Subject: Bench-top earthquake shake table

Hello,

We equip teaching laboratories for structural engineering and want to add a single-axis earthquake shake table that stands on a bench. Students bolt a small test building to it, play back a recorded quake of up to a minute, and compare what they measure with theory. We expect to sell 100 a year.

It must shake 7.5 kg at 2.5 g, and carry up to 15 kg at lower accelerations. The stroke is 76.2 mm to each side of the middle, the top speed 665 mm/s. We need position resolved to 5 µm or finer, and the table's own acceleration in two axes at 1 V/g, to at least 5 g. Students must be able to centre it by hand with the power off. They will also send it bad commands: a runaway with 15 kg aboard must not wreck it.

Our test buildings use 8-32 UNC screws on a 6 x 6 grid of 82.55 mm pitch. The benches have 12 mm studs at the corners of a 431.8 x 584.2 mm rectangle. Please stay within 700 x 520 mm, leads aside, with the payload face no more than 140 mm above the bench, and under 30 kg so that two people can lift it.

The amplifier and its stop button are ours: a 400 W three-phase servo drive on a 160 V supply, limited to 7 A, with two inputs that cut the motor at the ends of travel. It also supplies 5 V and ±12 V for sensors. Its leads end in a four-way 14S-2S power plug, a 15-pin D plug and a six-pin mini-DIN plug.

A small machine shop will build the tables, and one fitter will assemble them with hand tools. There is no money for moulds or castings. The build cost, without the amplifier, should stay below 4,500 euros.

Regards

## Design

**What 2.5 g asks of the drive**

I allow 8.9 kg for the stage, its guide blocks and the nut with its bracket. With 7.5 kg aboard, 16.4 kg at 24.5 m/s² takes 400 N. Whatever turns has to be accelerated too, and that proves to be the larger share.

A linear motor has no turning parts, but its magnet track and linear scale would eat too much of the 4,500 euros. A toothed belt is cheap, but it stretches at every reversal, where an encoder on the motor cannot see it. A ball screw driven directly by a 400 W servo motor is stiff and fits the customer's amplifier.

The lead settles the current. With the screw taken as a plain bar, rotor, screw and coupling have about 3.6, 3.0 and 2.4 x 10⁻⁵ kg m², and I allow 0.8 more for bearing rings, locknut and clamp screws. At 12.7 mm lead that acts like 24 kg, or 590 N. With 0.36 N m/A and 90% efficiency, an ampere gives 0.36 x 2π x 0.9 / 0.0127 = 160 N. So 990 N needs 6.2 A of the 7 A allowed. Half the lead would need 8.6 A, and twice the lead 6.9 A. I take 12.7 mm on a 19.05 mm screw.

Top speed is then 3,140 rpm. Back EMF is 118 V and the winding takes 21 V at 7 A, inside the 160 V supply.

**The motor under the stage**

The motor is 152 mm long. Hung outside the end of the base, it would make the table about 778 mm long. I put it between the guides, under the stage. Its top is then 89.3 mm above the bench, while the guide blocks end at 73.0 mm, so four 41.3 mm spacers lift the stage over it and its mount, which reaches 110.6 mm. The payload face comes to 124 mm.

The studs set the base: 457.2 x 609.6 mm, with 12.7 mm holes 12.7 mm from each edge. The stage is 457.2 mm square, and at full stroke its edge just reaches the end of the base.

Both plates are 6061 aluminium, 9.5 and 9.7 mm thick. A steel base would add 13.6 kg and break the weight limit. A steel stage would add 10.4 kg and 255 N, which brings the current to 7.8 A.

**Guides that need no precision seats**

The peak thrust of 1,120 N, taken at the payload face 63.7 mm above the screw, tips the stage with 71 N m. Over blocks 177.8 mm apart, that and the weight put about 250 N on a block; a 15 kg building centred 300 mm above the stage raises this to about 450 N. A 19 mm shaft held only at its ends would sag about 0.9 mm with just 250 N at its middle. I use shafts supported along their whole length, with four open ball bushing blocks.

Profile rails would be stiffer, but they want accurately machined seats. The shaft rails come assembled and lie on the faced base, each pushed against two dowels. This choice serves the cost target.

**Thrust at one end, freedom at the other**

The screw's thrust goes into a matched pair of angular-contact bearings in a 25.4 mm pedestal at the knob end, braced by two gussets. At the motor end a 6201 bearing floats in its bore, so warming does not load the screw. A bellows coupling rated at 10 N m joins screw and motor, which gives 2.5 N m at 7 A.

The floating bearing's seat, the floor and the cheeks that carry the motor plate are one milled block. Three plates screwed together would add their errors between bearing and motor. The bearing is already on the screw when the block goes on, so the block cannot drop onto dowels. A groove in its floor slides along two of them instead.

By hand, a loose 41 mm knob moves the stage 12.7 mm a turn. A knob fixed to the screw would spin at up to 3,140 rpm, and faster still in a runaway. This one comes in the box. Its 6 mm hexagon shank goes through an 8 mm hole in the end guard into a socket in the screw. A spring fixed round the shank, and longer than it, pushes the knob out when it is let go. A plain hexagon key would stay in, and must not be used. As a rule alone will not prevent that, socket and shank must get a shape that no common key fits.

**When a command runs away**

Outer sensors cut the motor at ±77.5 mm, and the nut bracket meets a pair of polyurethane bumpers at ±79.5 mm. The supply could drive the stage to 160 / 0.36 = 444 rad/s, or 0.90 m/s. I size for 1.06 m/s to leave a margin. With 15 kg aboard, 47.9 kg effective carries 27 J. Two bumpers of 200 N/mm each stop it in 11.6 mm with 4.65 kN, about 10 g. The nut has 13 mm before it touches the bearing cover.

The lower bumpers push 90 mm below the bracket's top. Less the nut's share, the moment is 294 N m. Two M6 screws at 8 kN each, over a 21.4 mm heel, hold 342 N m. These screws are therefore class 8.8 and tightened to a set value.

The upper bumpers push on the motor mount. The friction of its four M6 screws, roughly 4 x 7 kN x 0.15 = 4.2 kN, falls short of 4.65 kN and would let the mount shift by its 0.3 mm hole clearance. Two 6 mm dowels through its floor into the base therefore take the whole force. At 2.3 kN each they carry 82 N/mm² in shear, and press with 60 N/mm² on the 6.5 mm of aluminium that holds them.

**Signals and leads**

An encoder of 2,048 lines, counted fourfold, gives 12.7 / 8,192 = 1.55 µm a count, so no linear scale is needed. Three inductive sensors watch a steel flag on the nut bracket. Slots let each one move 3 mm either way.

A small box at the end of the base gathers encoder and sensor signals on the 15-pin socket. The power receptacle stands on the other side. Both leave over the end of the base, clear of the stage. The accelerometer hangs on rubber bushes under a corner of the stage, and its lead runs in a free loop to the amplifier.

**Pieces for a small machine shop**

At 100 a year without tooling, nearly all the structural pieces are milled or turned from 6061 and anodised, with the fits masked; the nut's flange is C45 steel. Sheet pieces are laser-cut, and the angles then bent. The two small electronics housings are printed in PA12. Screw, rails, blocks, bearings, motor and proximity sensors are bought.

The six grid holes that pass over the motor mount are blind. The mount clears the stage by 3.7 mm, and a long screw would strike it.

**Building it with hand tools**

1. Press the dowels into the base. Build the pedestal on the bench and screw it on from below, with the end of the base over the bench's edge.
2. Fit nut, bracket and floating bearing to the screw. Push it into the thrust pair, then add locknut and end guard.
3. Slide on the motor mount and screw it down. Drill and ream the base through the two dowel holes in its floor and drive in the dowels, then add coupling, motor plate and motor.
4. Fit sensors, interface box, receptacle and leads while the base is open.
5. Tighten the rails against their dowels and slide on the blocks with their spacers.
6. Choose a shim that brings the bracket level with the spacers, lower the stage and drive 18 screws from above.

Those 18 screws also free the stage for service. The coupling's clamp screws can be reached from the side, through holes in the mount's cheeks.

**Against the brief**

- 7.5 kg at 2.5 g: to be tested. By calculation it takes 6.2 A of 7 A, and the remaining 130 N must cover friction. Held as a long sine, 2.5 g would overheat the motor; its continuous 3.75 A allows about 2.1 g. Whether a quake of a minute stays under 3.75 A on average (r.m.s.) has to be worked out from the customer's records.
- 15 kg: to be tested. The motor can shake it at up to about 2.4 g for short peaks, less friction, but the guides limit how tall the building may be.
- Stroke and speed: met, ±76.2 mm and 665 mm/s.
- Position: met, 1.55 µm.
- Acceleration: not met yet. The sensor board is meant for two axes and ±10 g at 1 V/g, but its circuit is not drawn here and must be before release. Each one is trimmed, and the mounting is to be tested.
- Centring by hand: not met yet. It is to be done with the loose knob and a ruler, as there is no centre mark. The model has the end guard and a plain hexagon socket, whose shape must still change, but not the knob. Before release it must be drawn, with a spring wider than the guard's 8 mm hole, so that it pushes on the guard and does not slip in.
- Runaway: to be tested. Dowels hold the motor mount against the bumpers' 4.65 kN, which the grip of its screws alone would not. By calculation the bumpers give 11.6 of 13 mm; their stiffness and the guides under a tall building are still to be tested. With 15 kg centred 300 mm above the stage, the stop puts about 2.1 kN on a block; the height allowed must first be worked out from the blocks' rated load. A runaway with a failed limit as well would need about 14.7 mm, and I have not sized for both together. This stays open: the customer must be asked whether the table has to survive it, and if so it needs stiffer bumpers or more room behind them, and a stronger hold for the nut bracket, as the force then rises to about 6 kN.
- Grid, studs and plugs: met, but in the corner hole over the accelerometer a screw may reach in only 13 mm, or it presses on the carrier, and the six blind holes take only 7.4 mm.
- Size: met, 625 x 457 mm, and 635 mm long with the bumpers squeezed by 11.6 mm. The face is at 124 mm.
- Mass: met, about 25 kg as drawn, and 27.2 kg with an allowance.
- Cost: not costed, so the 4,500 euros are not shown; the machine shop and the suppliers must price the parts before release. Bought rails, the motor's own encoder and the absence of tooling serve it.

One more need is missed: screw and guides have no guard between base and stage, so hands must stay away while the table runs. Before release, covers must close them off wherever the stage stands, within 700 x 520 mm and 30 kg. Two things have to be worked out: how the covers clear the spacers and the accelerometer, which sweep the space under the stage, and where they fold away, as the stage's edge reaches the end of the base at full stroke. The model does not have these covers.

design.py (build123d, millimetres) builds the pieces and their assembly, and ends with product, the parts list, where each made piece names the folder of its shop programs. Its other words: bodies: what moves as one, the first standing still; joins: how the copies of a body hold; joints: a tree, each at 0 in the pose drawn; stops: copies that meet at the end of a range; couples: gears, screws, belts and cables; cables: drawn only; order: each copy with the way it comes from, and how far; show: about six seconds of the product at work; in_place: wound, tied or threaded where it sits; carries: the load of its use; yearly: how many are made in a year; spec: the ratings, loads, sizes and flows of such a product; drives: what moves each axis; tools: tool points with their payload; unit: two parts of one bought reducer or screw. Part 1 of 2:

FILE: design.py
"""Single-axis earthquake shake table. The stage travels along y; the loose knob goes in at -y, the motor is at +y."""
import math

from build123d import *


# ---- Base, stage and stroke
BASE_L, BASE_T, PLATE_W, STAGE_T, HEIGHT = 609.6, 9.5, 457.2, 9.7, 124
PLATE_R, EDGE, LEAD_IN = 3, 0.5, 0.5
TRAVEL = 76.2  # the working stroke, to each side of the middle
LIMIT = TRAVEL + 1.3  # the outer sensors trip here
STOP = LIMIT + 2  # the bumpers are met here, and have 13 more to give before metal meets
STAGE_Y = 40
STAGE_Z = HEIGHT - STAGE_T
ANCHOR_D, ANCHOR_INSET = 12.7, 12.7
GRID, GRID_N = 82.55, 6
GRID_D, GRID_PITCH, GRID_DRILL = 4.17, 0.794, 3.45  # 8-32 UNC, for the test structures
GRID_BLIND = (7.4, 8.7)  # thread and drill of the holes that pass over the motor mount, so that no screw can reach it
STACK_D = 5  # side holes that match the grid of a second table

# ---- Screw holes and dowels
PITCH = {3: 0.5, 4: 0.7, 5: 0.8, 6: 1}
CLEAR = {3: 3.4, 4: 4.5, 5: 5.5, 6: 6.6}
COUNTERBORE = {5: (9.5, 5.2), 6: (10.5, 6.2)}
BLIND = {3: (8.5, 10.5), 4: (10, 12.5), 5: (13.5, 16), 6: (15, 18)}  # depth of thread, depth of drill
SINK_D = 6.9  # for ISO 10642 M3
DOWEL_D, DOWEL_L, PIN_D, PIN_L, DOWEL_FIT, DOWEL_PLAY = 6, 16, 4, 12, 0.02, 0.05  # pressed into one piece, sliding in the other
DOWEL_SEAT, PIN_SEAT = 6.5, 7.5  # each is pressed to the end of a blind reamed hole
DOWEL_HOLE, PLATE_PIN_HOLE = DOWEL_L - DOWEL_SEAT + 1, PIN_L - PIN_SEAT + 1
REAM_STOCK, REAM_SHORT = 0.2, 1

# ---- Guides, bought assembled: 3/4 inch shaft on its standard support rail, sealed open pillow blocks
RAIL_X, SHAFT_D, SHAFT_H = 152.4, 19.05, 38.1
SHAFT_Z = BASE_T + SHAFT_H
SHAFT_CHAMFER = 1
FOOT_W, FOOT_T, FOOT_HOLES = 44.45, 6.35, 31.75
WEB_W, WEB_ROOT, WEB_KNEE, WEB_TOP, VEE_SLOPE = 10, 16.4, 16.4, 29.7, 20
RAIL_PITCH = 152.4
RAIL_YS = [(k - 1.5) * RAIL_PITCH for k in range(4)]
SHAFT_SCREW_SEAT, SHAFT_TAP = 6.5, (10, 12.5)
BLOCK_Y, BLOCK_W, BLOCK_L, BLOCK_TOP, BLOCK_FLANGE = 88.9, 69.85, 47.7, 25.4, 8
BLOCK_BODY, BLOCK_DROP, BLOCK_HOLES = 47.6, 16.2, (60.3, 31.75)
JAW_X, JAW_TOP, JAW_RAMP, MOUTH = 25.3, -7, 3, 19
SLIT_X, SLIT_W, SLIT_TOP = 18.7, 1.2, -1.5
ADJUST_Z, ADJUST_L, ADJUST_DEPTH, RETAIN_Z, RETAIN_L = -11, 10, (7.7, 9.2), 6, 12
BUSH_D, BUSH_L, BUSH_GAP = 31.75, 41.3, 11.2
WIPER_D, WIPER_T = 33.6, 2.2  # the wipers sit in grooves and shut the bushing in
SPACER_L, SPACER_HOLES = 50.8, 31.75
SPACER_BORE, SPACER_POCKET, SPACER_POCKET_H = 28, 44, 20  # they keep the moving mass down
SPACER_H = STAGE_Z - SHAFT_Z - BLOCK_TOP

# ---- Ball screw 3/4 x 1/2 inch, two starts, and its nut
AXIS_H = 50.8
AXIS_Z = BASE_T + AXIS_H
SCREW_D, LEAD, TRACK_R, GROOVE_R, BALL_D = 19.05, 12.7, 9.9, 2.1, 4
NUT_D, NUT_L, NUT_WIPER_T, NUT_FLAT, NUT_TURN = 33.3, 73.6, 1, 13.5, 45
WIPER_SEAT, WIPER_SEAT_L = 25.5, 1.5
OIL_PLUG_D, OIL_PLUG_Z = 4.5, 62
NOSE_D, NOSE_PITCH = 31.75, 1.5875  # 1.250-16 UN nose of the ball nut
CIRCUIT_Z, CIRCUIT_STEP, CIRCUIT_TURNS, TUBE_D, TUBE_BEND, TUBE_FOOT = 17.2, 1.5 * LEAD, 2.5, 5.4, 4, 8
FLANGE_D, FLANGE_T, FLANGE_PCD = 70, 12.7, 56
FLANGE_PILOT, FLANGE_PILOT_L, FLANGE_SEAT, FLANGE_LOCK_RECESS = 40, 2.5, 3, 10
FLANGE_PLAY = 0.05
RECESS_D, RECESS_DEPTH = FLANGE_D + 1, 5  # the flange is let into the bracket, so that the nut clears the bearing cover in a runaway
BRACKET_Y, BRACKET_W, BRACKET_T, BRACKET_DROP, BRACKET_HOLES = -110, 76.2, 25.4, 44.5, 58
BRACKET_FACE = BRACKET_Y - 3.5
BRACKET_BACK = BRACKET_FACE + BRACKET_T
HEAD_L, HEAD_UNDER = 41.3, FLANGE_D / 2 + 1  # the bracket's head reaches over the flange, for a heel on each side of its screws
HEEL = BRACKET_BACK - BRACKET_Y
BRACKET_BORE = 32
SHIM_T = 0.5  # picked from 0.2 to 0.8 in steps of 0.05, to suit the height of the spacers
BRACKET_TOP = STAGE_Z - SHIM_T - AXIS_Z

# ---- End stops: at each end the nut bracket meets two polyurethane bumpers of 200 N/mm each.
# Past a limit the stage coasts. They stop a runaway at the highest speed that the supply gives, with the largest payload.
BUMPER_D, BUMPER_L, BUMPER_STUD = 16, 30, 10
BUMPER_LOW, BUMPER_HIGH = BUMPER_D / 2 - BRACKET_DROP, 24  # over the screw's axis: on the gussets, on the motor mount

# ---- Thrust end
PEDESTAL_W, PEDESTAL_T = 76.2, 25.4
PEDESTAL_Y = PEDESTAL_T - BASE_L / 2  # its inner face
FOOT_SCREW_X, FOOT_DOWEL_X = 25.4, 12.7
JOURNAL_D, BEARING_D, BEARING_W, SHOULDER_D = 12, 32, 10, 27  # 7201 and 6201 bearings
JOURNAL_FIT, JOURNAL_SHORT = 0.01, 1.5  # k5 seats; the locknut's thread runs on under the outer bearing
SPIGOT_L, COVER_D, COVER_T, COVER_PCD, COVER_BORE, PILOT_PLAY = 1.8, 50, 4, 40, 21, 0.08
SEAT_DEPTH = 21  # the cover stands 0.8 off the pedestal, so it clamps even a matched pair that is 0.5 under its width
THRUST_Y = PEDESTAL_Y - SEAT_DEPTH + 2 * BEARING_W
COVER_Y = THRUST_Y + SPIGOT_L
LOCKNUT_D, LOCKNUT_T = 22, 8  # M12 x 1
GUSSET_H, GUSSET_T, GUSSET_LAND, GUSSET_SCREW_H = 52, 12.7, 12, 31
GUSSET_L = BRACKET_FACE - STOP - BUMPER_L - PEDESTAL_Y
TOE_H, TOE_R = 22, 10  # the 45 degree slope runs out in a toe that carries a bumper
GUSSET_X = (PEDESTAL_W - GUSSET_T) / 2
GUSSET_FEET = (12, 30)
KNOB_Y = PEDESTAL_Y - SEAT_DEPTH - LOCKNUT_T - 1  # end of the screw, where the loose knob goes in
SOCKET_W, SOCKET_DEPTH = 6, 6  # hexagon for the knob's shank
GUARD_T, GUARD_RECESS, GUARD_BORE = 10, 6, 8  # the bore lets the shank through, but no finger
STUB_D, COLLAR_D, COLLAR_L = 10, 17, 6

# ---- Motor end
MOUNT_W, MOTOR_Y, MOTOR_PLATE_T, CHEEK_T = 2 * AXIS_H, 100, 9.5, 12.7
MOUNT_HOLES = MOUNT_W - CHEEK_T
BEARING_PLATE_Y, BEARING_PLATE_T = BRACKET_BACK + STOP + BUMPER_L, 16  # its face toward the nut
MOUNT_Y = MOTOR_Y - MOTOR_PLATE_T  # the bearing plate's floor and two cheeks reach back to the motor plate
MOUNT_GAP = 0.5  # the motor plate hangs on its pins, clear of the base
MOUNT_L, MOUNT_H = MOUNT_Y - BEARING_PLATE_Y, MOUNT_W - MOUNT_GAP
CHEEK_L = MOUNT_L - BEARING_PLATE_T
FLOOR_T, FLOOR_R, FLOOR_HOLES, GUIDE_DOWELS, GROOVE_MOUTH = 16, 10.5, (44, 32), (10, 60), 8
MOUNT_DOWEL_L = 28  # these take the bumpers' force, and stand 5.5 proud of the floor so that pliers can draw them
FLOAT_Y, SCREW_END_Y = 23, 55.5  # shoulder of the floating bearing, end of the screw
COUPLING_D, COUPLING_L, HUB_L, CLAMP_X, CLAMP_SEAT = 40, 50, 16, 13, 4
COUPLING_Y = SCREW_END_Y - HUB_L + COUPLING_L
HUB_ZS = (HUB_L / 2, COUPLING_L - HUB_L / 2)
KEY_HOLE_D = 7.5  # a key reaches the coupling's screws from the side, under the stage
MOTOR_W, MOTOR_L, MOTOR_FLANGE_T = 58, 152.4, 8
MOTOR_PILOT, MOTOR_PCD, MOTOR_SHAFT, MOTOR_SHAFT_L = 40, 63, 9, 25  # flange of the 58 mm servo frame
MOTOR_SEAMS, CAP_BEVEL, CAP_RIB, CAP_SCREWS = (20, 120, 132), 1.5, 20, (53, 28)
MOTOR_BEARING, MOTOR_BEARING_ZS = (12, 28, 8), (-12, -128)
STATOR_D, STATOR_BORE, STACK_Z, STACK_L, SLOTS, END_TURN = 50, 29, -108, 76, 9, 8
GLAND_Z, GLAND_STEP, GLAND_L = -140, 14, 16

# ---- Limit and home sensors
SHEET_T, BEND_R = 1.5, 1.5
STRIP_X, STRIP_Y, STRIP_W, STRIP_L, STRIP_T, STRIP_HOLES = -67, -125, 30, 236, 6.35, 212
FLAG_Y, FLAG_W, FLAG_T, FLAG_ENDS, FLAG_HOLES = -104.5, 15, 2, (-42, 18), 20  # it covers a limit sensor for as far as the bumpers give
SENSOR_X, SENSOR_Z, SENSOR_STEP = -56, 26.5, LIMIT + FLAG_W / 2
SENSOR_W, SENSOR_H, SENSOR_ENDS, SENSOR_SPOT, SENSOR_PEG = 14, 12, (-7, 27), 20, 7
SENSOR_YS = [FLAG_Y - SENSOR_SPOT + k * SENSOR_STEP for k in (-1, 0, 1)]
STRIP_TOP = BASE_T + STRIP_T
ANGLE_W, ANGLE_FOOT, ANGLE_H, ANGLE_HOLES, PEG_D = 19, 25.5, 21, (11.5, 20), 3
ANGLE_SLOT = 6  # each sensor slides this far, to set where it trips

# ---- Interface box, power receptacle, ties
BOARD_T = 1.6
BOX_X, BOX_Y, BOX_W, BOX_L, BOX_R, BOX_HOLES = -80.5, 277, 66, 54, 3, (57, 45)
STANDOFF_H, FRAME_H, FRAME_WALL, BOSS_D = 7, 12.7, 2.5, 7.5
BOARD_Z = BASE_T + STANDOFF_H
BOARD_TOP = BOARD_Z + BOARD_T
DSUB_W, DSUB_H, DSUB_DEPTH, DSUB_SCREWS, DSUB_LOCKS = 39.2, 12.5, 12.3, 33.3, 9.12  # DA-15
HEADER_XS, HEADER_DEPTH, HEADER_H, WIRE_H, PLUG_GRIP = (-12, 0, 12), 7.6, 4.8, 2.4, 3  # JST PH
PLUG_TIGHT = 0.04
POWER_X, POWER_Y, POWER_H = 90, 295, 21.5
POWER_W, POWER_FOOT, POWER_TOP, POWER_FEET = 38, 30, 40, (24, 20)
POWER_FLANGE, POWER_FLANGE_T, POWER_HOLES, POWER_BORE, POWER_BARREL, POWER_L = 30.2, 3, 23, 23, 14.3, 42  # MIL-DTL-5015 shell 14S
EARTH_AT, WASHER_T, LUG_T, LUG_H = (114, 219), 0.5, 0.8, 2.1  # the base is left bare under the earth washer
TIE_H, TIE_W = 10, 5.6
END_TIES, STRIP_TIES, BASE_TIES, WIRE_X = (46, 14, -34), (-150, -70), (35, 170), -69
POWER_TIE = (45, 222)

# ---- Accelerometer
ACCEL_AT, ACCEL_HOLES = 190.5, 63.5  # under the far corner at the motor end
CARRIER_W, CARRIER_T, EAR_R, EAR_BLEND, EAR_HOLE = 58, 5, 6.35, 4, 6.5
ISOLATOR_D, ISOLATOR_T = 11, 4  # as fitted; 4.7 thick when free
ISOLATOR_BORE = 4.5  # a tube in it takes the screw's pull and sets the squeeze
CASE_W, CASE_L, CASE_H, CASE_WALL, CASE_HOLES, CASE_GAP = 54, 44, 16.5, 2, (38, 35), 3
DIN_W, DIN_H, DIN_DEPTH = 14, 13, 13  # 6-pin mini-DIN
DIN_LEGS, DIN_LEG_D = ((-4.7, 0), (-5.5, 6.75), (-5.5, -6.75)), 2.2
TRIMMERS_X, TRIMMERS_Y, TRIM_HOLE = (-5, 8), 12, 5  # screws of the zero and gain trimmers, reached through the case
CARRIER_Z = STAGE_Z - ISOLATOR_T - CARRIER_T
CASE_Z = CARRIER_Z - CASE_GAP - BOARD_T - CASE_H

# ---- Turns that point a piece's z somewhere
UP, DOWN, FORE, AFT, LEFT, RIGHT = (0, 0, 0), (180, 0, 0), (90, 0, 0), (-90, 0, 0), (0, -90, 0), (0, 90, 0)
ON, UNDER = (Align.CENTER, Align.CENTER, Align.MIN), (Align.CENTER, Align.CENTER, Align.MAX)
SIDES = (-1, 1)


def at(x, y, z, turn=UP):
    return Location((x, y, z), turn)


def corners(w, l, x=0, y=0):
    return [(x + i * w / 2, y + j * l / 2) for i in SIDES for j in SIDES]


def bolt_circle(d, start=0):
    return [(d / 2 * math.cos(math.radians(a)), d / 2 * math.sin(math.radians(a))) for a in range(start, 360, 90)]


# ---- Hole patterns
ANCHORS = corners(PLATE_W - 2 * ANCHOR_INSET, BASE_L - 2 * ANCHOR_INSET)
GRID_LINES = [(k - (GRID_N - 1) / 2) * GRID for k in range(GRID_N)]
BLIND_GRID_HOLES = [(x, y) for x in GRID_LINES[2:4] for y in GRID_LINES[2:5]]
GRID_HOLES = [(x, y) for x in GRID_LINES for y in GRID_LINES if (x, y) not in BLIND_GRID_HOLES]
STACK_HOLES = corners(5 * GRID, 5 * GRID) + corners(5 * GRID, 3 * GRID)
SUPPORT_HOLES = [(s * FOOT_HOLES / 2, y) for s in SIDES for y in RAIL_YS]
RAIL_SCREWS = [(s * RAIL_X + x, y) for s in SIDES for x, y in SUPPORT_HOLES]
FOOT_Y = PEDESTAL_Y - PEDESTAL_T / 2
RAIL_DOWELS = corners(2 * RAIL_X - FOOT_W - DOWEL_D, 2 * RAIL_PITCH)  # the inner edge of each rail lies against two
BASE_DOWELS = [(s * FOOT_DOWEL_X, FOOT_Y) for s in SIDES] + [(0, MOUNT_Y - d) for d in GUIDE_DOWELS] + RAIL_DOWELS
BASE_SCREWS = [(s * FOOT_SCREW_X, FOOT_Y) for s in SIDES] + [(s * GUSSET_X, PEDESTAL_Y + d) for s in SIDES for d in GUSSET_FEET]
FLOOR_SCREWS = corners(*FLOOR_HOLES, 0, MOUNT_Y - CHEEK_L / 2)
MOUNT_DOWELS = [(s * FLOOR_HOLES[0] / 2, MOUNT_Y - CHEEK_L / 2) for s in SIDES]
STRIP_SCREWS = [(STRIP_X, STRIP_Y + s * STRIP_HOLES / 2) for s in SIDES]
ANGLE_SCREWS = [(SENSOR_X - d, y + SENSOR_PEG / 2) for y in SENSOR_YS for d in ANGLE_HOLES]
POWER_SCREWS = [(POWER_X + s * POWER_FEET[0] / 2, POWER_Y - POWER_FEET[1]) for s in SIDES]
RECEPTACLE_SCREWS = corners(POWER_HOLES, POWER_HOLES, POWER_X, BASE_T + POWER_H)
BOX_SCREWS = corners(*BOX_HOLES, BOX_X, BOX_Y)
BLOCKS = corners(2 * RAIL_X, 2 * BLOCK_Y)
STAGE_SCREWS = [p for x, y in BLOCKS for p in corners(SPACER_HOLES, SPACER_HOLES, x, y)] + [(s * BRACKET_HOLES / 2, BRACKET_Y) for s in SIDES]
ACCEL_SCREWS = [p for s in SIDES for p in corners(ACCEL_HOLES, ACCEL_HOLES, s * ACCEL_AT, ACCEL_AT)]  # either corner takes the accelerometer
COVER_SCREWS, FLANGE_SCREWS, MOTOR_SCREWS = bolt_circle(COVER_PCD, 45), bolt_circle(FLANGE_PCD), bolt_circle(MOTOR_PCD, 45)
MOUNT_SCREWS, MOUNT_PINS = corners(MOUNT_HOLES, MOUNT_HOLES), [(s * MOUNT_HOLES / 2, 0) for s in SIDES]
KEY_HOLES = [(CLAMP_X, MOUNT_Y - COUPLING_Y + z) for z in HUB_ZS]

# ---- Outlines
SUPPORT_HALF = [(FOOT_W / 2, 0), (FOOT_W / 2, FOOT_T - 1), (FOOT_W / 2 - 1, FOOT_T), (WEB_ROOT / 2 + 1, FOOT_T), (WEB_ROOT / 2 - 0.3, FOOT_T + 1), (WEB_W / 2, WEB_KNEE), (WEB_W / 2, WEB_TOP)]
SUPPORT_OUTLINE = SUPPORT_HALF + [(-x, z) for x, z in reversed(SUPPORT_HALF)]
BLOCK_NECK = BLOCK_TOP - BLOCK_FLANGE
BLOCK_OUTLINE = [(-BLOCK_BODY / 2, -BLOCK_DROP), (JAW_X, -BLOCK_DROP), (JAW_X, JAW_TOP), (BLOCK_BODY / 2, JAW_TOP + JAW_RAMP), (BLOCK_BODY / 2, BLOCK_NECK),
                 (BLOCK_W / 2, BLOCK_NECK), (BLOCK_W / 2, BLOCK_TOP), (-BLOCK_W / 2, BLOCK_TOP), (-BLOCK_W / 2, BLOCK_NECK), (-BLOCK_BODY / 2, BLOCK_NECK)]
GUSSET_KNEE = (GUSSET_LAND + GUSSET_H - TOE_H, TOE_H)
GUSSET_OUTLINE = [(0, 0), (GUSSET_L, 0), (GUSSET_L, TOE_H), GUSSET_KNEE, (GUSSET_LAND, GUSSET_H), (0, GUSSET_H)]


# ---- Features. A hole's place is its mouth, with z pointing out of the metal.
def disc(d, z0, z1, mode=Mode.ADD):
    with Locations((0, 0, z0)):
        Cylinder(d / 2, z1 - z0, align=ON, mode=mode)


def bored(places, d, depth):
    with Locations(*places):
        Cylinder(d / 2, depth, align=UNDER, mode=Mode.SUBTRACT)


def drilled(places, d, depth):
    """A blind hole that ends in the point of a 140 degree drill."""
    bored(places, d, depth)
    with Locations(*[p * at(0, 0, -depth, DOWN) for p in places]):
        Cone(d / 2, 0, d / 2 * math.tan(math.radians(20)), align=ON, mode=Mode.SUBTRACT)


def tapped(places, m, depths=None):
    thread, drill = depths or BLIND[m]
    drilled(places, m - PITCH[m], drill)
    bored(places, m, thread)


def reamed(places, d, depth):
    drilled(places, round(d) - REAM_STOCK, depth + REAM_SHORT)
    bored(places, d, depth)
    sunk(places, d, d + 0.6)


def counterbored(places, m, through, seat=None):
    bored(places, CLEAR[m], through)
    bored(places, COUNTERBORE[m][0], seat or COUNTERBORE[m][1])


def sunk(places, d, mouth):
    """A 90 degree countersink or lead-in on a hole of diameter d."""
    with Locations(*places):
        Cone(d / 2, mouth / 2, (mouth - d) / 2, align=UNDER, mode=Mode.SUBTRACT)


def rims(part):
    """The outer edges of the lowest and the highest face."""
    faces = part.faces().filter_by(Plane.XY).sort_by(Axis.Z)
    return faces[0].outer_wire().edges() + faces[-1].outer_wire().edges()


def bent_angle(width, foot, height):
    """An angle of sheet: the upright's outer face lies in XZ and the foot points to -y."""
    with BuildPart() as angle:
        with BuildSketch(Plane.YZ) as section:
            Polygon((0, 0), (0, height), (-SHEET_T, height), (-SHEET_T, SHEET_T), (-foot, SHEET_T), (-foot, 0), align=None)
            fillet(section.vertices().sort_by_distance((-SHEET_T, SHEET_T))[0], BEND_R)
            fillet(section.vertices().sort_by_distance((0, 0))[0], BEND_R + SHEET_T)
        extrude(amount=width / 2, both=True)
        fillet(angle.edges().filter_by(Axis.Y).group_by(Axis.Z)[-1] + angle.edges().filter_by(Axis.Z).group_by(Axis.Y)[0], BOX_R)
    return angle.part


# ---- Made pieces
def make_base_plate():
    with BuildPart() as base:
        with BuildSketch():
            RectangleRounded(PLATE_W, BASE_L, PLATE_R)
        extrude(amount=BASE_T)
        chamfer(rims(base), EDGE)
        for holes, d in ((ANCHORS, ANCHOR_D), (STACK_HOLES, STACK_D), (FLOOR_SCREWS, 6),
                         (RAIL_SCREWS, 5), (STRIP_SCREWS + POWER_SCREWS + [EARTH_AT], 4), (BOX_SCREWS, 3)):
            bored([at(x, y, BASE_T) for x, y in holes], d, BASE_T)
        reamed([at(x, y, BASE_T) for x, y in BASE_DOWELS], DOWEL_D - DOWEL_FIT, DOWEL_SEAT)
        matched = [at(x, y, BASE_T) for x, y in MOUNT_DOWELS]  # made through the motor mount's floor, once it stands in place
        drilled(matched, DOWEL_D - REAM_STOCK, DOWEL_SEAT + REAM_SHORT)
        bored(matched, DOWEL_D - DOWEL_FIT, DOWEL_SEAT)
        counterbored([at(x, y, 0, DOWN) for x, y in BASE_SCREWS], 6, BASE_T)
    return base.part


def make_stage_plate():
    with BuildPart() as stage:
        with BuildSketch():
            RectangleRounded(PLATE_W, PLATE_W, PLATE_R)
        extrude(amount=STAGE_T)
        chamfer(rims(stage), EDGE)
        for holes, d in ((GRID_HOLES, GRID_D), (ACCEL_SCREWS, CLEAR[3]), ([(0, BRACKET_Y)], DOWEL_D + DOWEL_PLAY)):
            bored([at(x, y, STAGE_T) for x, y in holes], d, STAGE_T)
        for d, depth in zip((GRID_D, GRID_DRILL), GRID_BLIND):
            bored([at(x, y, STAGE_T) for x, y in BLIND_GRID_HOLES], d, depth)
        sunk([at(x, y, STAGE_T) for x, y in ACCEL_SCREWS], CLEAR[3], SINK_D)
        counterbored([at(x, y, STAGE_T) for x, y in STAGE_SCREWS], 6, STAGE_T)
    return stage.part


def make_spacer():
    with BuildPart() as spacer:
        with BuildSketch():
            RectangleRounded(BLOCK_W, SPACER_L, EDGE)
        extrude(amount=SPACER_H)
        disc(SPACER_BORE, 0, SPACER_H, Mode.SUBTRACT)
        disc(SPACER_POCKET, 0, SPACER_POCKET_H, Mode.SUBTRACT)
        tapped([at(x, y, SPACER_H) for x, y in corners(SPACER_HOLES, SPACER_HOLES)], 6)
        tapped([at(x, y, 0, DOWN) for x, y in corners(*BLOCK_HOLES)], 4)
    return spacer.part


def make_pedestal():
    with BuildPart() as pedestal:
        with BuildSketch():
            Circle(PEDESTAL_W / 2)
            Rectangle(PEDESTAL_W, AXIS_H, align=(Align.CENTER, Align.MAX))
        extrude(amount=PEDESTAL_T)
        chamfer(rims(pedestal), EDGE)
        disc(SHOULDER_D, 0, PEDESTAL_T, Mode.SUBTRACT)
        disc(BEARING_D, 0, SEAT_DEPTH, Mode.SUBTRACT)  # H7, for the thrust pair
        sunk([at(0, 0, 0, DOWN)], BEARING_D, BEARING_D + 2 * LEAD_IN)
        tapped([at(x, y, 0, DOWN) for x, y in COVER_SCREWS] + [at(x, y, PEDESTAL_T) for x, y in COVER_SCREWS], 3)  # bearing cover, end guard
        counterbored([at(s * GUSSET_X, GUSSET_SCREW_H - AXIS_H, PEDESTAL_T) for s in SIDES], 5, PEDESTAL_T)
        tapped([at(s * FOOT_SCREW_X, -AXIS_H, PEDESTAL_T / 2, FORE) for s in SIDES], 6)
        reamed([at(s * FOOT_DOWEL_X, -AXIS_H, PEDESTAL_T / 2, FORE) for s in SIDES], DOWEL_D + DOWEL_PLAY, DOWEL_HOLE)
    return pedestal.part


def make_gusset():
    with BuildPart() as gusset:
        with BuildSketch() as outline:
            Polygon(*GUSSET_OUTLINE, align=None)
            fillet(outline.vertices().sort_by_distance(GUSSET_KNEE)[0], TOE_R)
        extrude(amount=GUSSET_T)
        chamfer(rims(gusset), EDGE)
        tapped([at(0, GUSSET_SCREW_H, GUSSET_T / 2, LEFT), at(GUSSET_L, AXIS_H + BUMPER_LOW, GUSSET_T / 2, RIGHT)], 5)
        tapped([at(x, 0, GUSSET_T / 2, FORE) for x in GUSSET_FEET], 6)
    return gusset.part


def make_bearing_plate():
    """One block with its floor and cheeks, so that the bearing's seat and the motor plate's pins are in line."""
    with BuildPart() as plate:
        with Locations((0, -AXIS_H)):
            Box(MOUNT_W, MOUNT_H, MOUNT_L, align=(Align.CENTER, Align.MIN, Align.MIN))
        with BuildSketch():
            with Locations((0, FLOOR_T - AXIS_H)):
                RectangleRounded(MOUNT_W - 2 * CHEEK_T, MOUNT_W, FLOOR_R, align=(Align.CENTER, Align.MIN))
        extrude(amount=CHEEK_L, mode=Mode.SUBTRACT)
        chamfer(rims(plate), EDGE)
        disc(BEARING_D, CHEEK_L, MOUNT_L, Mode.SUBTRACT)  # H7, the outer ring floats in it
        sunk([at(0, 0, MOUNT_L)], BEARING_D, BEARING_D + 2 * LEAD_IN)
        with BuildSketch(Plane.XZ.offset(AXIS_H)):  # this groove leads it along two dowels onto the bearing
            Rectangle(DOWEL_D + DOWEL_PLAY, MOUNT_L, align=(Align.CENTER, Align.MIN))
            with Locations((0, MOUNT_L)):
                Circle(GROOVE_MOUTH / 2)
        extrude(amount=-DOWEL_HOLE, mode=Mode.SUBTRACT)
        bored([at(x, -AXIS_H, MOUNT_Y - y, FORE) for x, y in FLOOR_SCREWS], CLEAR[6], FLOOR_T)
        bored([at(x, -AXIS_H, MOUNT_Y - y, FORE) for x, y in MOUNT_DOWELS], DOWEL_D + DOWEL_PLAY, FLOOR_T)
        tapped([at(x, y, 0, DOWN) for x, y in MOUNT_SCREWS] + [at(s * GUSSET_X, BUMPER_HIGH, MOUNT_L) for s in SIDES], 5)
        reamed([at(x, y, 0, DOWN) for x, y in MOUNT_PINS], PIN_D - DOWEL_FIT, PIN_SEAT)
        bored([at(MOUNT_W / 2, y, z, RIGHT) for y, z in KEY_HOLES], KEY_HOLE_D, MOUNT_W)
    return plate.part


def make_motor_plate():
    with BuildPart() as plate:
        Box(MOUNT_W, MOUNT_W - 2 * MOUNT_GAP, MOTOR_PLATE_T, align=ON)
        chamfer(rims(plate), EDGE)
        disc(MOTOR_PILOT, 0, MOTOR_PLATE_T, Mode.SUBTRACT)  # H7
        sunk([at(0, 0, MOTOR_PLATE_T), at(0, 0, 0, DOWN)], MOTOR_PILOT, MOTOR_PILOT + 2 * LEAD_IN)
        bored([at(x, y, 0, DOWN) for x, y in MOTOR_SCREWS], 4, MOTOR_PLATE_T)
        counterbored([at(x, y, 0, DOWN) for x, y in MOUNT_SCREWS], 5, MOTOR_PLATE_T)
        reamed([at(x, y, MOTOR_PLATE_T) for x, y in MOUNT_PINS], PIN_D + DOWEL_PLAY, PLATE_PIN_HOLE)
    return plate.part


def make_nut_bracket():
    with BuildPart() as bracket:
        with Locations((0, (BRACKET_TOP - BRACKET_DROP) / 2)):
            Box(BRACKET_W, BRACKET_TOP + BRACKET_DROP, HEAD_L, align=ON)
        chamfer(rims(bracket), EDGE)
        with Locations((0, HEAD_UNDER, BRACKET_T)):
            Box(BRACKET_W, HEAD_UNDER + BRACKET_DROP, HEAD_L, align=(Align.CENTER, Align.MAX, Align.MIN), mode=Mode.SUBTRACT)
        disc(BRACKET_BORE, 0, BRACKET_T, Mode.SUBTRACT)
        floor = BRACKET_T - RECESS_DEPTH
        disc(RECESS_D, floor, BRACKET_T, Mode.SUBTRACT)
        bored([at(0, 0, floor)], FLANGE_PILOT, FLANGE_SEAT)  # H7
        sunk([at(0, 0, floor)], FLANGE_PILOT, FLANGE_PILOT + 2 * LEAD_IN)
        tapped([at(x, y, floor) for x, y in FLANGE_SCREWS], 6)
        tapped([at(s * BRACKET_HOLES / 2, BRACKET_TOP, HEEL, AFT) for s in SIDES], 6)
        reamed([at(0, BRACKET_TOP, HEEL, AFT)], DOWEL_D - DOWEL_FIT, DOWEL_SEAT)
        tapped([at(-BRACKET_W / 2, s * FLAG_HOLES / 2, BRACKET_BACK - FLAG_Y, LEFT) for s in SIDES], 4)
    return bracket.part


def make_bracket_shim():
    with BuildPart() as shim:
        with BuildSketch():
            with Locations((0, HEEL - HEAD_L / 2)):
                RectangleRounded(BRACKET_W, HEAD_L, 2 * EDGE)
            with GridLocations(BRACKET_HOLES / 2, 0, 3, 1):
                Circle(CLEAR[6] / 2, mode=Mode.SUBTRACT)
        extrude(amount=SHIM_T)
    return shim.part


def make_nut_flange():
    with BuildPart() as flange:
        disc(FLANGE_D, 0, FLANGE_T)
        chamfer(rims(flange), EDGE)
        disc(FLANGE_PILOT - FLANGE_PLAY, -FLANGE_PILOT_L, 0)
        chamfer(flange.edges().sort_by(Axis.Z)[0], LEAD_IN)
        disc(NOSE_D, -FLANGE_PILOT_L, FLANGE_T, Mode.SUBTRACT)
        bored([at(x, y, FLANGE_T) for x, y in FLANGE_SCREWS], CLEAR[6], FLANGE_T)
        lock = Rot(Z=45) * at(FLANGE_D / 2, 0, FLANGE_T / 2, RIGHT)  # a set screw locks the nut's thread
        bored([lock], 5, FLANGE_D / 2)
        bored([lock], CLEAR[5], FLANGE_LOCK_RECESS)
    return flange.part


def make_bearing_cover():
    with BuildPart() as cover:
        disc(COVER_D, 0, COVER_T)
        chamfer(cover.edges().sort_by(Axis.Z)[-1], EDGE)
        disc(BEARING_D - PILOT_PLAY, -SPIGOT_L, 0)
        chamfer(cover.edges().sort_by(Axis.Z)[0], 0.3)
        disc(COVER_BORE, 0, COVER_T, Mode.SUBTRACT)
        disc(SHOULDER_D, -SPIGOT_L, 0, Mode.SUBTRACT)
        screws = [at(x, y, COVER_T) for x, y in COVER_SCREWS]
        bored(screws, CLEAR[3], COVER_T)
        sunk(screws, CLEAR[3], SINK_D)
    return cover.part


def make_end_guard():
    """It covers the locknut and the end of the screw; the loose knob's shank goes in through its bore."""
    with BuildPart() as guard:
        disc(COVER_D, 0, GUARD_T)
        chamfer(guard.edges().sort_by(Axis.Z)[-1], EDGE)
        disc(SHOULDER_D, 0, GUARD_RECESS, Mode.SUBTRACT)
        disc(GUARD_BORE, 0, GUARD_T, Mode.SUBTRACT)
        screws = [at(x, y, GUARD_T) for x, y in COVER_SCREWS]
        bored(screws, CLEAR[3], GUARD_T)
        sunk(screws, CLEAR[3], SINK_D)
    return guard.part


def make_sensor_strip():
    with BuildPart() as strip:
        Box(STRIP_W, STRIP_L, STRIP_T, align=ON)
        bored([at(0, s * STRIP_HOLES / 2, STRIP_T) for s in SIDES], CLEAR[4], STRIP_T)
        bored([at(x - STRIP_X, y - STRIP_Y, STRIP_T) for x, y in ANGLE_SCREWS], 3, STRIP_T)
    return strip.part


def make_sensor_bracket():
    with BuildPart() as bracket:
        add(bent_angle(ANGLE_W, ANGLE_FOOT, ANGLE_H))
        with BuildSketch():
            with Locations(*[(0, -d) for d in ANGLE_HOLES]):
                SlotCenterToCenter(ANGLE_SLOT, CLEAR[3])
        extrude(amount=SHEET_T, mode=Mode.SUBTRACT)
        bored([at(SENSOR_PEG / 2, 0, SENSOR_Z - STRIP_TOP, AFT)], CLEAR[3], SHEET_T)
        bored([at(-SENSOR_PEG / 2, 0, SENSOR_Z - STRIP_TOP, AFT)], PEG_D, SHEET_T)
    return bracket.part


def make_flag():
    with BuildPart() as flag:
        with BuildSketch():
            with Locations((0, sum(FLAG_ENDS) / 2)):
                RectangleRounded(FLAG_W, FLAG_ENDS[1] - FLAG_ENDS[0], FLAG_T)
        extrude(amount=FLAG_T)
        bored([at(0, s * FLAG_HOLES / 2, FLAG_T) for s in SIDES], CLEAR[4], FLAG_T)
    return flag.part


def make_power_bracket():
    with BuildPart() as bracket:
        add(bent_angle(POWER_W, POWER_FOOT, POWER_TOP))
        bored([at(x - POWER_X, y - POWER_Y, SHEET_T) for x, y in POWER_SCREWS], CLEAR[4], SHEET_T)
        bored([at(0, 0, POWER_H, AFT)], POWER_BORE, SHEET_T)
        bored([at(x, 0, z, AFT) for x, z in corners(POWER_HOLES, POWER_HOLES, 0, POWER_H)], CLEAR[3], SHEET_T)
    return bracket.part


def card(w, l, t, holes):
    with BuildPart() as flat:
        with BuildSketch():
            RectangleRounded(w, l, BOX_R)
            with Locations(*corners(*holes)):
                Circle(CLEAR[3] / 2, mode=Mode.SUBTRACT)
        extrude(amount=t)
    return flat.part


def make_interface_board():
    with BuildPart() as board:
        add(card(BOX_W, BOX_L, BOARD_T, BOX_HOLES))
        bored([at(s * DSUB_SCREWS / 2, BOX_L / 2 - DSUB_LOCKS, BOARD_T) for s in SIDES], 3.2, BOARD_T)
    return board.part


def make_interface_lid():
    return card(BOX_W, BOX_L, SHEET_T, BOX_HOLES)


def make_interface_frame():
    with BuildPart() as frame:
        with BuildSketch():
            RectangleRounded(BOX_W, BOX_L, BOX_R)
            Rectangle(BOX_W - 2 * FRAME_WALL, BOX_L - 2 * FRAME_WALL, mode=Mode.SUBTRACT)
            with Locations(*corners(*BOX_HOLES)):
                Circle(BOSS_D / 2)
                Circle(CLEAR[3] / 2, mode=Mode.SUBTRACT)
            with Locations((0, BOX_L / 2)):
                Rectangle(DSUB_W + 0.8, 4 * FRAME_WALL, mode=Mode.SUBTRACT)
        extrude(amount=FRAME_H)
        with Locations((BOX_W / 2, 0)):
            Box(4 * FRAME_WALL, header_width(12) + 1, HEADER_H + 0.7, align=ON, mode=Mode.SUBTRACT)
        with Locations((0, -BOX_L / 2)):
            Box(2 * HEADER_XS[-1] + header_width(3) + 1, 4 * FRAME_WALL, HEADER_H + 0.7, align=ON, mode=Mode.SUBTRACT)
    return frame.part


def make_accelerometer_carrier():
    with BuildPart() as carrier:
        with BuildSketch() as outline:
            Rectangle(CARRIER_W, CARRIER_W)
            with Locations(*corners(ACCEL_HOLES, ACCEL_HOLES)):
                Circle(EAR_R)
            fillet([v for v in outline.vertices() if abs(max(abs(v.X), abs(v.Y)) - CARRIER_W / 2) < 0.01], EAR_BLEND)
        extrude(amount=CARRIER_T)
        bored([at(x, y, CARRIER_T) for x, y in corners(ACCEL_HOLES, ACCEL_HOLES)], EAR_HOLE, CARRIER_T)
        bored([at(x, y, CARRIER_T) for x, y in corners(*CASE_HOLES)], 3, CARRIER_T)
    return carrier.part


def make_accelerometer_board():
    with BuildPart() as board:
        add(card(CASE_W, CASE_L, BOARD_T, CASE_HOLES))
        bored([at(CASE_W / 2 + x, y, BOARD_T) for x, y in DIN_LEGS], DIN_LEG_D, BOARD_T)
    return board.part


def make_accelerometer_case():
    with BuildPart() as case:
        with BuildSketch():
            RectangleRounded(CASE_W, CASE_L, BOX_R)
        extrude(amount=CASE_H)
        with BuildSketch(Plane.XY.offset(CASE_WALL)):
            RectangleRounded(CASE_W - 2 * CASE_WALL, CASE_L - 2 * CASE_WALL, BOX_R - CASE_WALL)
            with Locations(*corners(*CASE_HOLES)):
                Circle(BOSS_D / 2, mode=Mode.SUBTRACT)
        extrude(amount=CASE_H, mode=Mode.SUBTRACT)
        bored([at(x, y, CASE_H) for x, y in corners(*CASE_HOLES)], CLEAR[3], CASE_H)
        bored([at(x, s * TRIMMERS_Y, CASE_WALL) for x in TRIMMERS_X for s in SIDES], TRIM_HOLE, CASE_WALL)
        with Locations((CASE_W / 2, 0, CASE_H)):
            Box(4 * CASE_WALL, DIN_W + 0.8, DIN_H + 0.4, align=UNDER, mode=Mode.SUBTRACT)
    return case.part


# ---- Bought: fasteners
def ring(outside, bore, t):
    with BuildPart() as part:
        disc(outside, 0, t)
        disc(bore, 0, t, Mode.SUBTRACT)
    return part.part


def hexagon(flats, z0, z1):
    with BuildPart() as prism:
        with BuildSketch(Plane.XY.offset(z0)):
            RegularPolygon(flats / 2, 6, major_radius=False)
        extrude(amount=z1 - z0)
    return prism.part


def make_cap_screw(m, length):
    head, key = {3: (5.5, 2.5), 4: (7, 3), 5: (8.5, 4), 6: (10, 5)}[m]  # ISO 4762
    with BuildPart() as screw:
        disc(m, -length, 0)
        disc(head, 0, m)
        chamfer(rims(screw), m / 10)
        add(hexagon(key, 0.45 * m, m), mode=Mode.SUBTRACT)
    return screw.part


def make_button_screw(m, length):
    head, high, key = {3: (5.7, 1.65, 2), 4: (7.6, 2.2, 2.5)}[m]  # ISO 7380
    with BuildPart() as screw:
        with BuildSketch(Plane.XZ):
            with BuildLine():
                Polyline((0.23 * head, high), (0, high), (0, -length), (m / 2, -length), (m / 2, 0), (head / 2, 0), (head / 2, 0.15 * high))
                RadiusArc((0.23 * head, high), (head / 2, 0.15 * high), 0.55 * head)
            make_face()
        revolve(axis=Axis.Z)
        add(hexagon(key, 0.35 * high, high), mode=Mode.SUBTRACT)
    return screw.part


def make_countersunk_screw(length):
    with BuildPart() as screw:  # ISO 10642 M3
        disc(3, -length, 0)
        Cone(1.5, 3.36, 1.86, align=UNDER)
        add(hexagon(2, -1.3, 0), mode=Mode.SUBTRACT)
    return screw.part


def make_set_screw(m, length):
    with BuildPart() as screw:  # ISO 4026
        disc(m, -length, 0)
        chamfer(screw.edges().sort_by(Axis.Z)[0], 0.12 * m)
        add(hexagon(m / 2, -2.3, 0), mode=Mode.SUBTRACT)
    return screw.part


def make_adjusting_screw():
    with BuildPart() as screw:  # ISO 4028 M5, dog point
        add(make_set_screw(5, ADJUST_L - 2.5))
        disc(3.5, -ADJUST_L, -3)
    return screw.part


def make_dowel(d, length):
    with BuildPart() as dowel:  # ISO 2338
        disc(d, 0, length)
        chamfer(rims(dowel), d / 10)
    return dowel.part


def make_nylon_nut():
    with BuildPart() as nut:  # ISO 10511 M3
        add(hexagon(5.5, 0, 2.4))
        disc(5, 2.4, 4)
        disc(3, 0, 4, Mode.SUBTRACT)
    return nut.part


def make_standoff():
    with BuildPart() as standoff:
        add(hexagon(5.5, 0, STANDOFF_H))
        disc(3, -6, 0)
        disc(3, 1.5, STANDOFF_H, Mode.SUBTRACT)
    return standoff.part


def make_locknut():
    with BuildPart() as nut:
        disc(LOCKNUT_D, 0, LOCKNUT_T)
        chamfer(nut.edges().sort_by(Axis.Z)[0], 1.8)
        disc(JOURNAL_D, 0, LOCKNUT_T, Mode.SUBTRACT)
        with PolarLocations(LOCKNUT_D / 2, 4):
            Box(3, 3, LOCKNUT_T, align=ON, mode=Mode.SUBTRACT)
    return nut.part


def make_circlip():
    with BuildPart() as clip:  # DIN 471 12 x 1
        with BuildSketch():
            Circle(7.6)
            with Locations((7.6, 2.4), (7.6, -2.4)):
                Circle(1.7)
                Circle(0.85, mode=Mode.SUBTRACT)
            Circle(5.75, mode=Mode.SUBTRACT)
            Rectangle(10, 1.6, align=(Align.MIN, Align.CENTER), mode=Mode.SUBTRACT)
        extrude(amount=1)
    return clip.part


def make_isolator():
    with BuildPart() as bush:
        disc(ISOLATOR_D, 0, ISOLATOR_T)
        fillet(rims(bush), 1.2)
        disc(EAR_HOLE, -CARRIER_T / 2, 0)
        disc(ISOLATOR_BORE, -CARRIER_T / 2, ISOLATOR_T, Mode.SUBTRACT)
    return bush.part


def make_bumper():
    with BuildPart() as bumper:  # bonded to a steel plate with an M5 stud
        disc(BUMPER_D, 0, BUMPER_L)
        fillet(bumper.edges().sort_by(Axis.Z)[-1], 1.5)
        disc(5, -BUMPER_STUD, 0)
        chamfer(bumper.edges().sort_by(Axis.Z)[0], LEAD_IN)
    return bumper.part


# ---- Bought: bearings
def make_bearing(bore, outside, width):
    """The inner ring with its balls and cage, and the outer ring with its two seals."""
    pitch_r, wall = (bore + outside) / 4, 0.16 * (outside - bore)
    ball_r, seal_in, seal_t = 0.93 * wall, 0.4, 0.8
    with BuildPart() as inner:
        add(ring(bore + 2 * wall, bore, width))
        with Locations((0, 0, width / 2 - 0.5)):
            add(ring(2 * pitch_r + 1.6, 2 * pitch_r - 1.6, 1))
        with Locations((0, 0, width / 2)), PolarLocations(pitch_r, 8, 20):
            Sphere(ball_r)
    with BuildPart() as outer:
        add(ring(outside, outside - 2 * wall, width))
        chamfer(rims(outer), 0.3)
        with Locations((0, 0, width / 2)):
            Torus(pitch_r, ball_r + 0.02, mode=Mode.SUBTRACT)
        with Locations((0, 0, seal_in), (0, 0, width - seal_in - seal_t)):
            add(ring(outside - wall, bore + 2 * wall + 0.1, seal_t))
    return inner.part, outer.part


# ---- Bought: guides
def make_shaft_support():
    root = SHAFT_H - SHAFT_D / 2 / math.cos(math.radians(VEE_SLOPE))  # of the V that centres the shaft
    rim = root + WEB_W * math.tan(math.radians(VEE_SLOPE))
    with BuildPart() as support:
        with BuildSketch(Plane.XZ):
            Polygon(*SUPPORT_OUTLINE, align=None)
            Polygon((0, root), (WEB_W, rim), (-WEB_W, rim), align=None, mode=Mode.SUBTRACT)
        extrude(amount=BASE_L / 2, both=True)
        bored([at(x, y, FOOT_T) for x, y in SUPPORT_HOLES], CLEAR[5], FOOT_T)
        counterbored([at(0, y, 0, DOWN) for y in RAIL_YS], 5, SHAFT_H, SHAFT_SCREW_SEAT)
    return support.part


def make_guide_shaft():
    with BuildPart() as shaft:
        Cylinder(SHAFT_D / 2, BASE_L, rotation=FORE)
        chamfer(shaft.edges().filter_by(GeomType.CIRCLE), SHAFT_CHAMFER)
        tapped([at(0, y, -SHAFT_D / 2, DOWN) for y in RAIL_YS], 5, SHAFT_TAP)
    return shaft.part


def make_block_housing():
    with BuildPart() as housing:
        with BuildSketch(Plane.XZ):
            Polygon(*BLOCK_OUTLINE, align=None)
            Circle(BUSH_D / 2, mode=Mode.SUBTRACT)
            Rectangle(MOUTH, BLOCK_DROP, align=(Align.CENTER, Align.MAX), mode=Mode.SUBTRACT)
            with Locations((SLIT_X, SLIT_TOP)):
                Rectangle(SLIT_W, BLOCK_DROP, align=(Align.CENTER, Align.MAX), mode=Mode.SUBTRACT)
        extrude(amount=BLOCK_L / 2, both=True)
        sunk([at(0, -BLOCK_L / 2, 0, FORE), at(0, BLOCK_L / 2, 0, AFT)], BUSH_D, BUSH_D + 2 * LEAD_IN)
        bored([at(0, -BUSH_L / 2, 0, AFT), at(0, BUSH_L / 2, 0, FORE)], WIPER_D, WIPER_T)
        bored([at(x, y, BLOCK_TOP) for x, y in corners(*BLOCK_HOLES)], CLEAR[4], BLOCK_FLANGE)
        bored([at(JAW_X, 0, ADJUST_Z, RIGHT)], 5, ADJUST_DEPTH[0])
        bored([at(JAW_X, 0, ADJUST_Z, RIGHT)], 5 - PITCH[5], ADJUST_DEPTH[1])  # a dog point bears on this floor and bends the inner jaw onto the bushing
        bored([at(BLOCK_BODY / 2, 0, RETAIN_Z, RIGHT)], 3, RETAIN_L + 1.5)
    return housing.part


def open_sleeve(outside, bore, length):
    """A sleeve along y whose 60 degree opening clears the shaft support."""
    spread = BUSH_D / 2 * math.tan(math.radians(30))
    lip = -math.sqrt(SHAFT_D ** 2 - BUSH_GAP ** 2) / 2
    with BuildPart() as sleeve:
        with BuildSketch(Plane.XZ):
            Circle(outside / 2)
            Circle(bore / 2, mode=Mode.SUBTRACT)
            Polygon((0, 0), (-BUSH_GAP / 2, lip), (-BUSH_GAP / 2 - spread, lip - BUSH_D / 2), (BUSH_GAP / 2 + spread, lip - BUSH_D / 2), (BUSH_GAP / 2, lip), align=None, mode=Mode.SUBTRACT)
        extrude(amount=length / 2, both=True)
    return sleeve.part


def make_ball_bushing():
    tracks = [Rot(Y=a) * Pos(0, 0, SHAFT_D / 2 + 1.62) for a in (-115, -40, 40, 115)]
    with BuildPart() as bushing:
        add(open_sleeve(BUSH_D, SHAFT_D + 0.06, BUSH_L))
        with Locations(*tracks):
            Box(3.8, 30, 2.2, mode=Mode.SUBTRACT)
            Box(3.8, 30, 3, align=UNDER, mode=Mode.SUBTRACT)
            with GridLocations(0, 3.6, 1, 8):
                Sphere(1.6)
        bored([at(BLOCK_BODY / 2, 0, RETAIN_Z, RIGHT)], 3.1, RETAIN_L + 1.5)  # the retaining screw stands in this hole as a peg, and must not press the bushing
    return bushing.part


def make_wiper():
    return open_sleeve(WIPER_D, SHAFT_D, WIPER_T)


# ---- Bought: ball screw
def ball_groove():
    """One turn of the ball track."""
    with BuildPart() as groove:
        with BuildLine():
            Helix(LEAD, LEAD, TRACK_R)
        with BuildSketch(Plane.XZ):
            with Locations((TRACK_R, 0)):
                Circle(GROOVE_R)
        sweep(is_frenet=True)
    return groove.part


FLOAT_SHOULDER, THRUST_SHOULDER, SOCKET_END = (SCREW_END_Y - y for y in (FLOAT_Y, THRUST_Y, KNOB_Y))
THREAD_START = THRUST_SHOULDER + 2 * BEARING_W - JOURNAL_SHORT


def make_ball_screw():
    start, end = FLOAT_SHOULDER + COLLAR_L, THRUST_SHOULDER - COLLAR_L
    clip, seat = FLOAT_SHOULDER - BEARING_W, JOURNAL_D + JOURNAL_FIT
    with BuildPart() as screw:
        with Locations((0, 0, start)):
            Cylinder(SCREW_D / 2, end - start, align=ON, rotation=(0, 0, 40))
        groove = ball_groove()
        with Locations(*[(0, 0, k * LEAD / 2) for k in range(int(2 * start / LEAD) - 2, int(2 * end / LEAD) + 2)]):
            add(groove, mode=Mode.SUBTRACT)
        for d, z0, z1 in ((STUB_D, 0, clip - 4), (JOURNAL_D, clip - 4, clip - 1.1), (11.5, clip - 1.1, clip), (seat, clip, FLOAT_SHOULDER),
                          (COLLAR_D, FLOAT_SHOULDER, start), (COLLAR_D, end, THRUST_SHOULDER), (seat, THRUST_SHOULDER, THREAD_START),
                          (JOURNAL_D, THREAD_START, SOCKET_END)):
            disc(d, z0, z1)
        chamfer(rims(screw), LEAD_IN)
        add(hexagon(SOCKET_W, SOCKET_END - SOCKET_DEPTH, SOCKET_END), mode=Mode.SUBTRACT)
    return screw.part


CIRCUIT_L = CIRCUIT_TURNS * LEAD
CIRCUIT_ZS = (CIRCUIT_Z, CIRCUIT_Z + CIRCUIT_STEP)
TUBE_ENDS = ((-TRACK_R, 0), (TRACK_R, CIRCUIT_L))


def make_ball_nut():
    with BuildPart() as nut:
        disc(NOSE_D, 0, FLANGE_T)
        disc(NUT_D, FLANGE_T, NUT_L - NUT_WIPER_T)
        Cylinder(SCREW_D / 2 + 1, NUT_L, align=ON, rotation=(0, 0, 40), mode=Mode.SUBTRACT)
        groove = ball_groove()
        with Locations(*[at(0, 0, CIRCUIT_Z + k * LEAD / 2, (0, 0, 180)) for k in range(-5, 10)]):
            add(groove, mode=Mode.SUBTRACT)
        disc(WIPER_SEAT, NUT_L - NUT_WIPER_T - WIPER_SEAT_L, NUT_L, Mode.SUBTRACT)
        with Locations((0, NUT_FLAT, FLANGE_T + 1)):
            Box(NUT_D, NUT_D, NUT_L, align=(Align.CENTER, Align.MIN, Align.MIN), mode=Mode.SUBTRACT)
        with Locations(at(2 - NUT_D / 2, 0, OIL_PLUG_Z, LEFT)):
            Cylinder(OIL_PLUG_D / 2, 3, align=ON)
            add(hexagon(2, 1.5, 3), mode=Mode.SUBTRACT)
        bored([at(x, NUT_FLAT, z0 + z, AFT) for z0 in CIRCUIT_ZS for x, z in TUBE_ENDS], TUBE_D, NUT_FLAT - TUBE_FOOT)
    return nut.part


def make_ball_circuit():
    count = 41
    with BuildPart() as balls:
        with Locations(*[Rot(Z=180 + 360 * CIRCUIT_TURNS * k / count) * Pos(TRACK_R, 0, CIRCUIT_L * k / count) for k in range(count + 1)]):
            Sphere(BALL_D / 2)
    return balls.part


def tube_run(d):
    (x0, z0), (x1, z1) = TUBE_ENDS
    top = NUT_FLAT + TUBE_BEND
    with BuildPart() as run:
        with BuildLine():
            FilletPolyline((x0, TUBE_FOOT, z0), (x0, top, z0), (x1, top, z1), (x1, TUBE_FOOT, z1), radius=TUBE_BEND)
        with BuildSketch(Plane((x0, TUBE_FOOT, z0), z_dir=(0, 1, 0))):
            Circle(d / 2)
        sweep()
    return run.part


def make_return_tube():
    with BuildPart() as tube:
        add(tube_run(TUBE_D))
        add(tube_run(2 * GROOVE_R), mode=Mode.SUBTRACT)
    return tube.part

def make_tube_clamp():
    middle, run = CIRCUIT_Z + (CIRCUIT_STEP + CIRCUIT_L) / 2, tube_run(TUBE_D)
    slant = math.degrees(math.atan2(2 * TRACK_R, CIRCUIT_L))
    with BuildPart() as clamp:
        with Locations(at(0, NUT_FLAT, middle, AFT)):
            Box(16, 44, 2, align=ON)
            Box(19, 14, TUBE_BEND + TUBE_D / 2 + 1, align=ON, rotation=(0, 0, slant))
            with Locations((-4.5, 18), (4.5, -18)):
                Cylinder(2.75, 4.5, align=ON)
                add(hexagon(2.5, 3, 4.5), mode=Mode.SUBTRACT)
        with Locations(*[(0, 0, z) for z in CIRCUIT_ZS]):
            add(run, mode=Mode.SUBTRACT)
    return clamp.part


def make_nut_wiper():
    with BuildPart() as wiper:
        disc(NUT_D, 0, NUT_WIPER_T)
        disc(WIPER_SEAT + 0.03, -WIPER_SEAT_L, 0)
        disc(SCREW_D + 0.2, -WIPER_SEAT_L, NUT_WIPER_T, Mode.SUBTRACT)
    return wiper.part


def make_coupling():
    with BuildPart() as coupling:
        disc(COUPLING_D, 0, HUB_L)
        disc(COUPLING_D, COUPLING_L - HUB_L, COUPLING_L)
        disc(29, HUB_L, COUPLING_L - HUB_L)
        for k in range(5):
            disc(38, HUB_L + 2.2 + 3 * k, HUB_L + 3.8 + 3 * k)
        disc(27, HUB_L, COUPLING_L - HUB_L, Mode.SUBTRACT)
        disc(MOTOR_SHAFT, 0, HUB_L, Mode.SUBTRACT)
        disc(STUB_D, HUB_L, COUPLING_L, Mode.SUBTRACT)
        with Locations((COUPLING_D / 4, 0, HUB_ZS[0] - 1), (COUPLING_D / 4, 0, HUB_ZS[1] + 1)):
            Box(COUPLING_D / 2, 1, HUB_L, mode=Mode.SUBTRACT)
        bored([at(CLAMP_X, CLAMP_SEAT, z, FORE) for z in HUB_ZS], 7.6, COUPLING_D)
        bored([at(CLAMP_X, CLAMP_SEAT, z, AFT) for z in HUB_ZS], CLEAR[4], CLAMP_SEAT)
        bored([at(CLAMP_X, 0, z, AFT) for z in HUB_ZS], 4, COUPLING_D)
    return coupling.part


# ---- Bought: servo motor. The flange face is z = 0 and the shaft points to +z.
def motor_frame(z0, z1):
    """The square frame, relieved at its corners for the flange screws."""
    with BuildPart() as frame:
        with BuildSketch(Plane.XY.offset(z0)):
            Circle(27.5)
            RectangleRounded(MOTOR_W, 33, 3)
            RectangleRounded(33, MOTOR_W, 3)
        extrude(amount=z1 - z0)
    return frame.part


def motor_screw_heads(pattern, z):
    with Locations(*[at(x, y, z, DOWN) for x, y in corners(*pattern)]):
        Cylinder(1.9, 2, align=ON)
        add(hexagon(1.5, 0.8, 2), mode=Mode.SUBTRACT)


def make_motor_flange():
    with BuildPart() as shield:
        with BuildSketch():
            RectangleRounded(MOTOR_W, MOTOR_W, 5)
        extrude(amount=-MOTOR_FLANGE_T)
        add(motor_frame(-MOTOR_SEAMS[0], -MOTOR_FLANGE_T))
        disc(MOTOR_PILOT - 0.02, 0, 2.5)
        disc(20, -MOTOR_SEAMS[0], -2, Mode.SUBTRACT)
        disc(13, -2, 2.5, Mode.SUBTRACT)
        disc(MOTOR_BEARING[1], -MOTOR_SEAMS[0], MOTOR_BEARING_ZS[0] + MOTOR_BEARING[2], Mode.SUBTRACT)
        disc(46, -MOTOR_SEAMS[0], MOTOR_BEARING_ZS[0], Mode.SUBTRACT)
        bored([at(x, y, 0) for x, y in MOTOR_SCREWS], 4.8, MOTOR_FLANGE_T)
    return shield.part


def make_motor_housing():
    with BuildPart() as housing:
        add(motor_frame(-MOTOR_SEAMS[1], -MOTOR_SEAMS[0]))
        chamfer(rims(housing), 0.4)
        disc(STATOR_D, -MOTOR_L, 0, Mode.SUBTRACT)
    return housing.part


def make_motor_shield():
    with BuildPart() as shield:
        add(motor_frame(-MOTOR_SEAMS[2], -MOTOR_SEAMS[1]))
        chamfer(rims(shield), 0.4)
        motor_screw_heads(CAP_SCREWS[::-1], -MOTOR_SEAMS[2])
        disc(20, -MOTOR_L, 0, Mode.SUBTRACT)
        disc(MOTOR_BEARING[1], MOTOR_BEARING_ZS[1], 0, Mode.SUBTRACT)
    return shield.part


def make_motor_cap():
    with BuildPart() as cap:
        with BuildSketch(Plane.XY.offset(-MOTOR_L)):
            Circle(27.5)
            RectangleRounded(CAP_RIB, MOTOR_W - 1, 2)
            RectangleRounded(MOTOR_W - 1, CAP_RIB, 2)
        extrude(amount=MOTOR_L - MOTOR_SEAMS[2])
        fillet(cap.edges().group_by(Axis.Z)[0], CAP_BEVEL)
        with BuildSketch(Plane.XY.offset(4 - MOTOR_L)):
            RectangleRounded(MOTOR_W, 33, 3)
        extrude(amount=MOTOR_L - 4 - MOTOR_SEAMS[2])
        motor_screw_heads(CAP_SCREWS, 4 - MOTOR_L)
        disc(STATOR_D, 2 - MOTOR_L, 0, Mode.SUBTRACT)
        bored([at(-MOTOR_W / 2, s * GLAND_STEP / 2, GLAND_Z, LEFT) for s in SIDES], 8, 8)
    return cap.part


def winding_bars():
    with BuildPart() as bars:
        with BuildSketch(Plane.XY.offset(STACK_Z)):
            with PolarLocations(19, SLOTS):
                Trapezoid(10, 6, 70, rotation=90)
        extrude(amount=STACK_L)
    return bars.part


def make_motor_stator():
    with BuildPart() as stator:
        disc(STATOR_D, STACK_Z, STACK_Z + STACK_L)
        disc(STATOR_BORE, -MOTOR_L, 0, Mode.SUBTRACT)
        add(winding_bars(), mode=Mode.SUBTRACT)
    return stator.part


def make_motor_winding():
    with BuildPart() as winding:
        with Locations((0, 0, STACK_Z - END_TURN), (0, 0, STACK_Z + STACK_L)):
            add(ring(47, 31, END_TURN))
        fillet(rims(winding), 3)
        add(winding_bars())
    return winding.part


def make_motor_rotor():
    with BuildPart() as rotor:
        disc(MOTOR_SHAFT, 0, MOTOR_SHAFT_L)
        disc(MOTOR_BEARING[0], MOTOR_BEARING_ZS[1], 2)
        disc(15, MOTOR_BEARING_ZS[1] + MOTOR_BEARING[2], MOTOR_BEARING_ZS[0])
        disc(STATOR_BORE - 1, STACK_Z, STACK_Z + STACK_L)
        disc(6, -146, MOTOR_BEARING_ZS[1])
        chamfer(rims(rotor), LEAD_IN)
        with Locations((0, 0, STACK_Z)), PolarLocations(STATOR_BORE / 2, 6):  # gaps between the six magnets
            Box(6, 2, STACK_L, align=ON, mode=Mode.SUBTRACT)
    return rotor.part


def make_encoder_disc():
    with BuildPart() as wheel:  # 2048 lines
        disc(30, -140.5, -139.5)
        disc(11, -145, -139.5)
        disc(6, -MOTOR_L, 0, Mode.SUBTRACT)
    return wheel.part
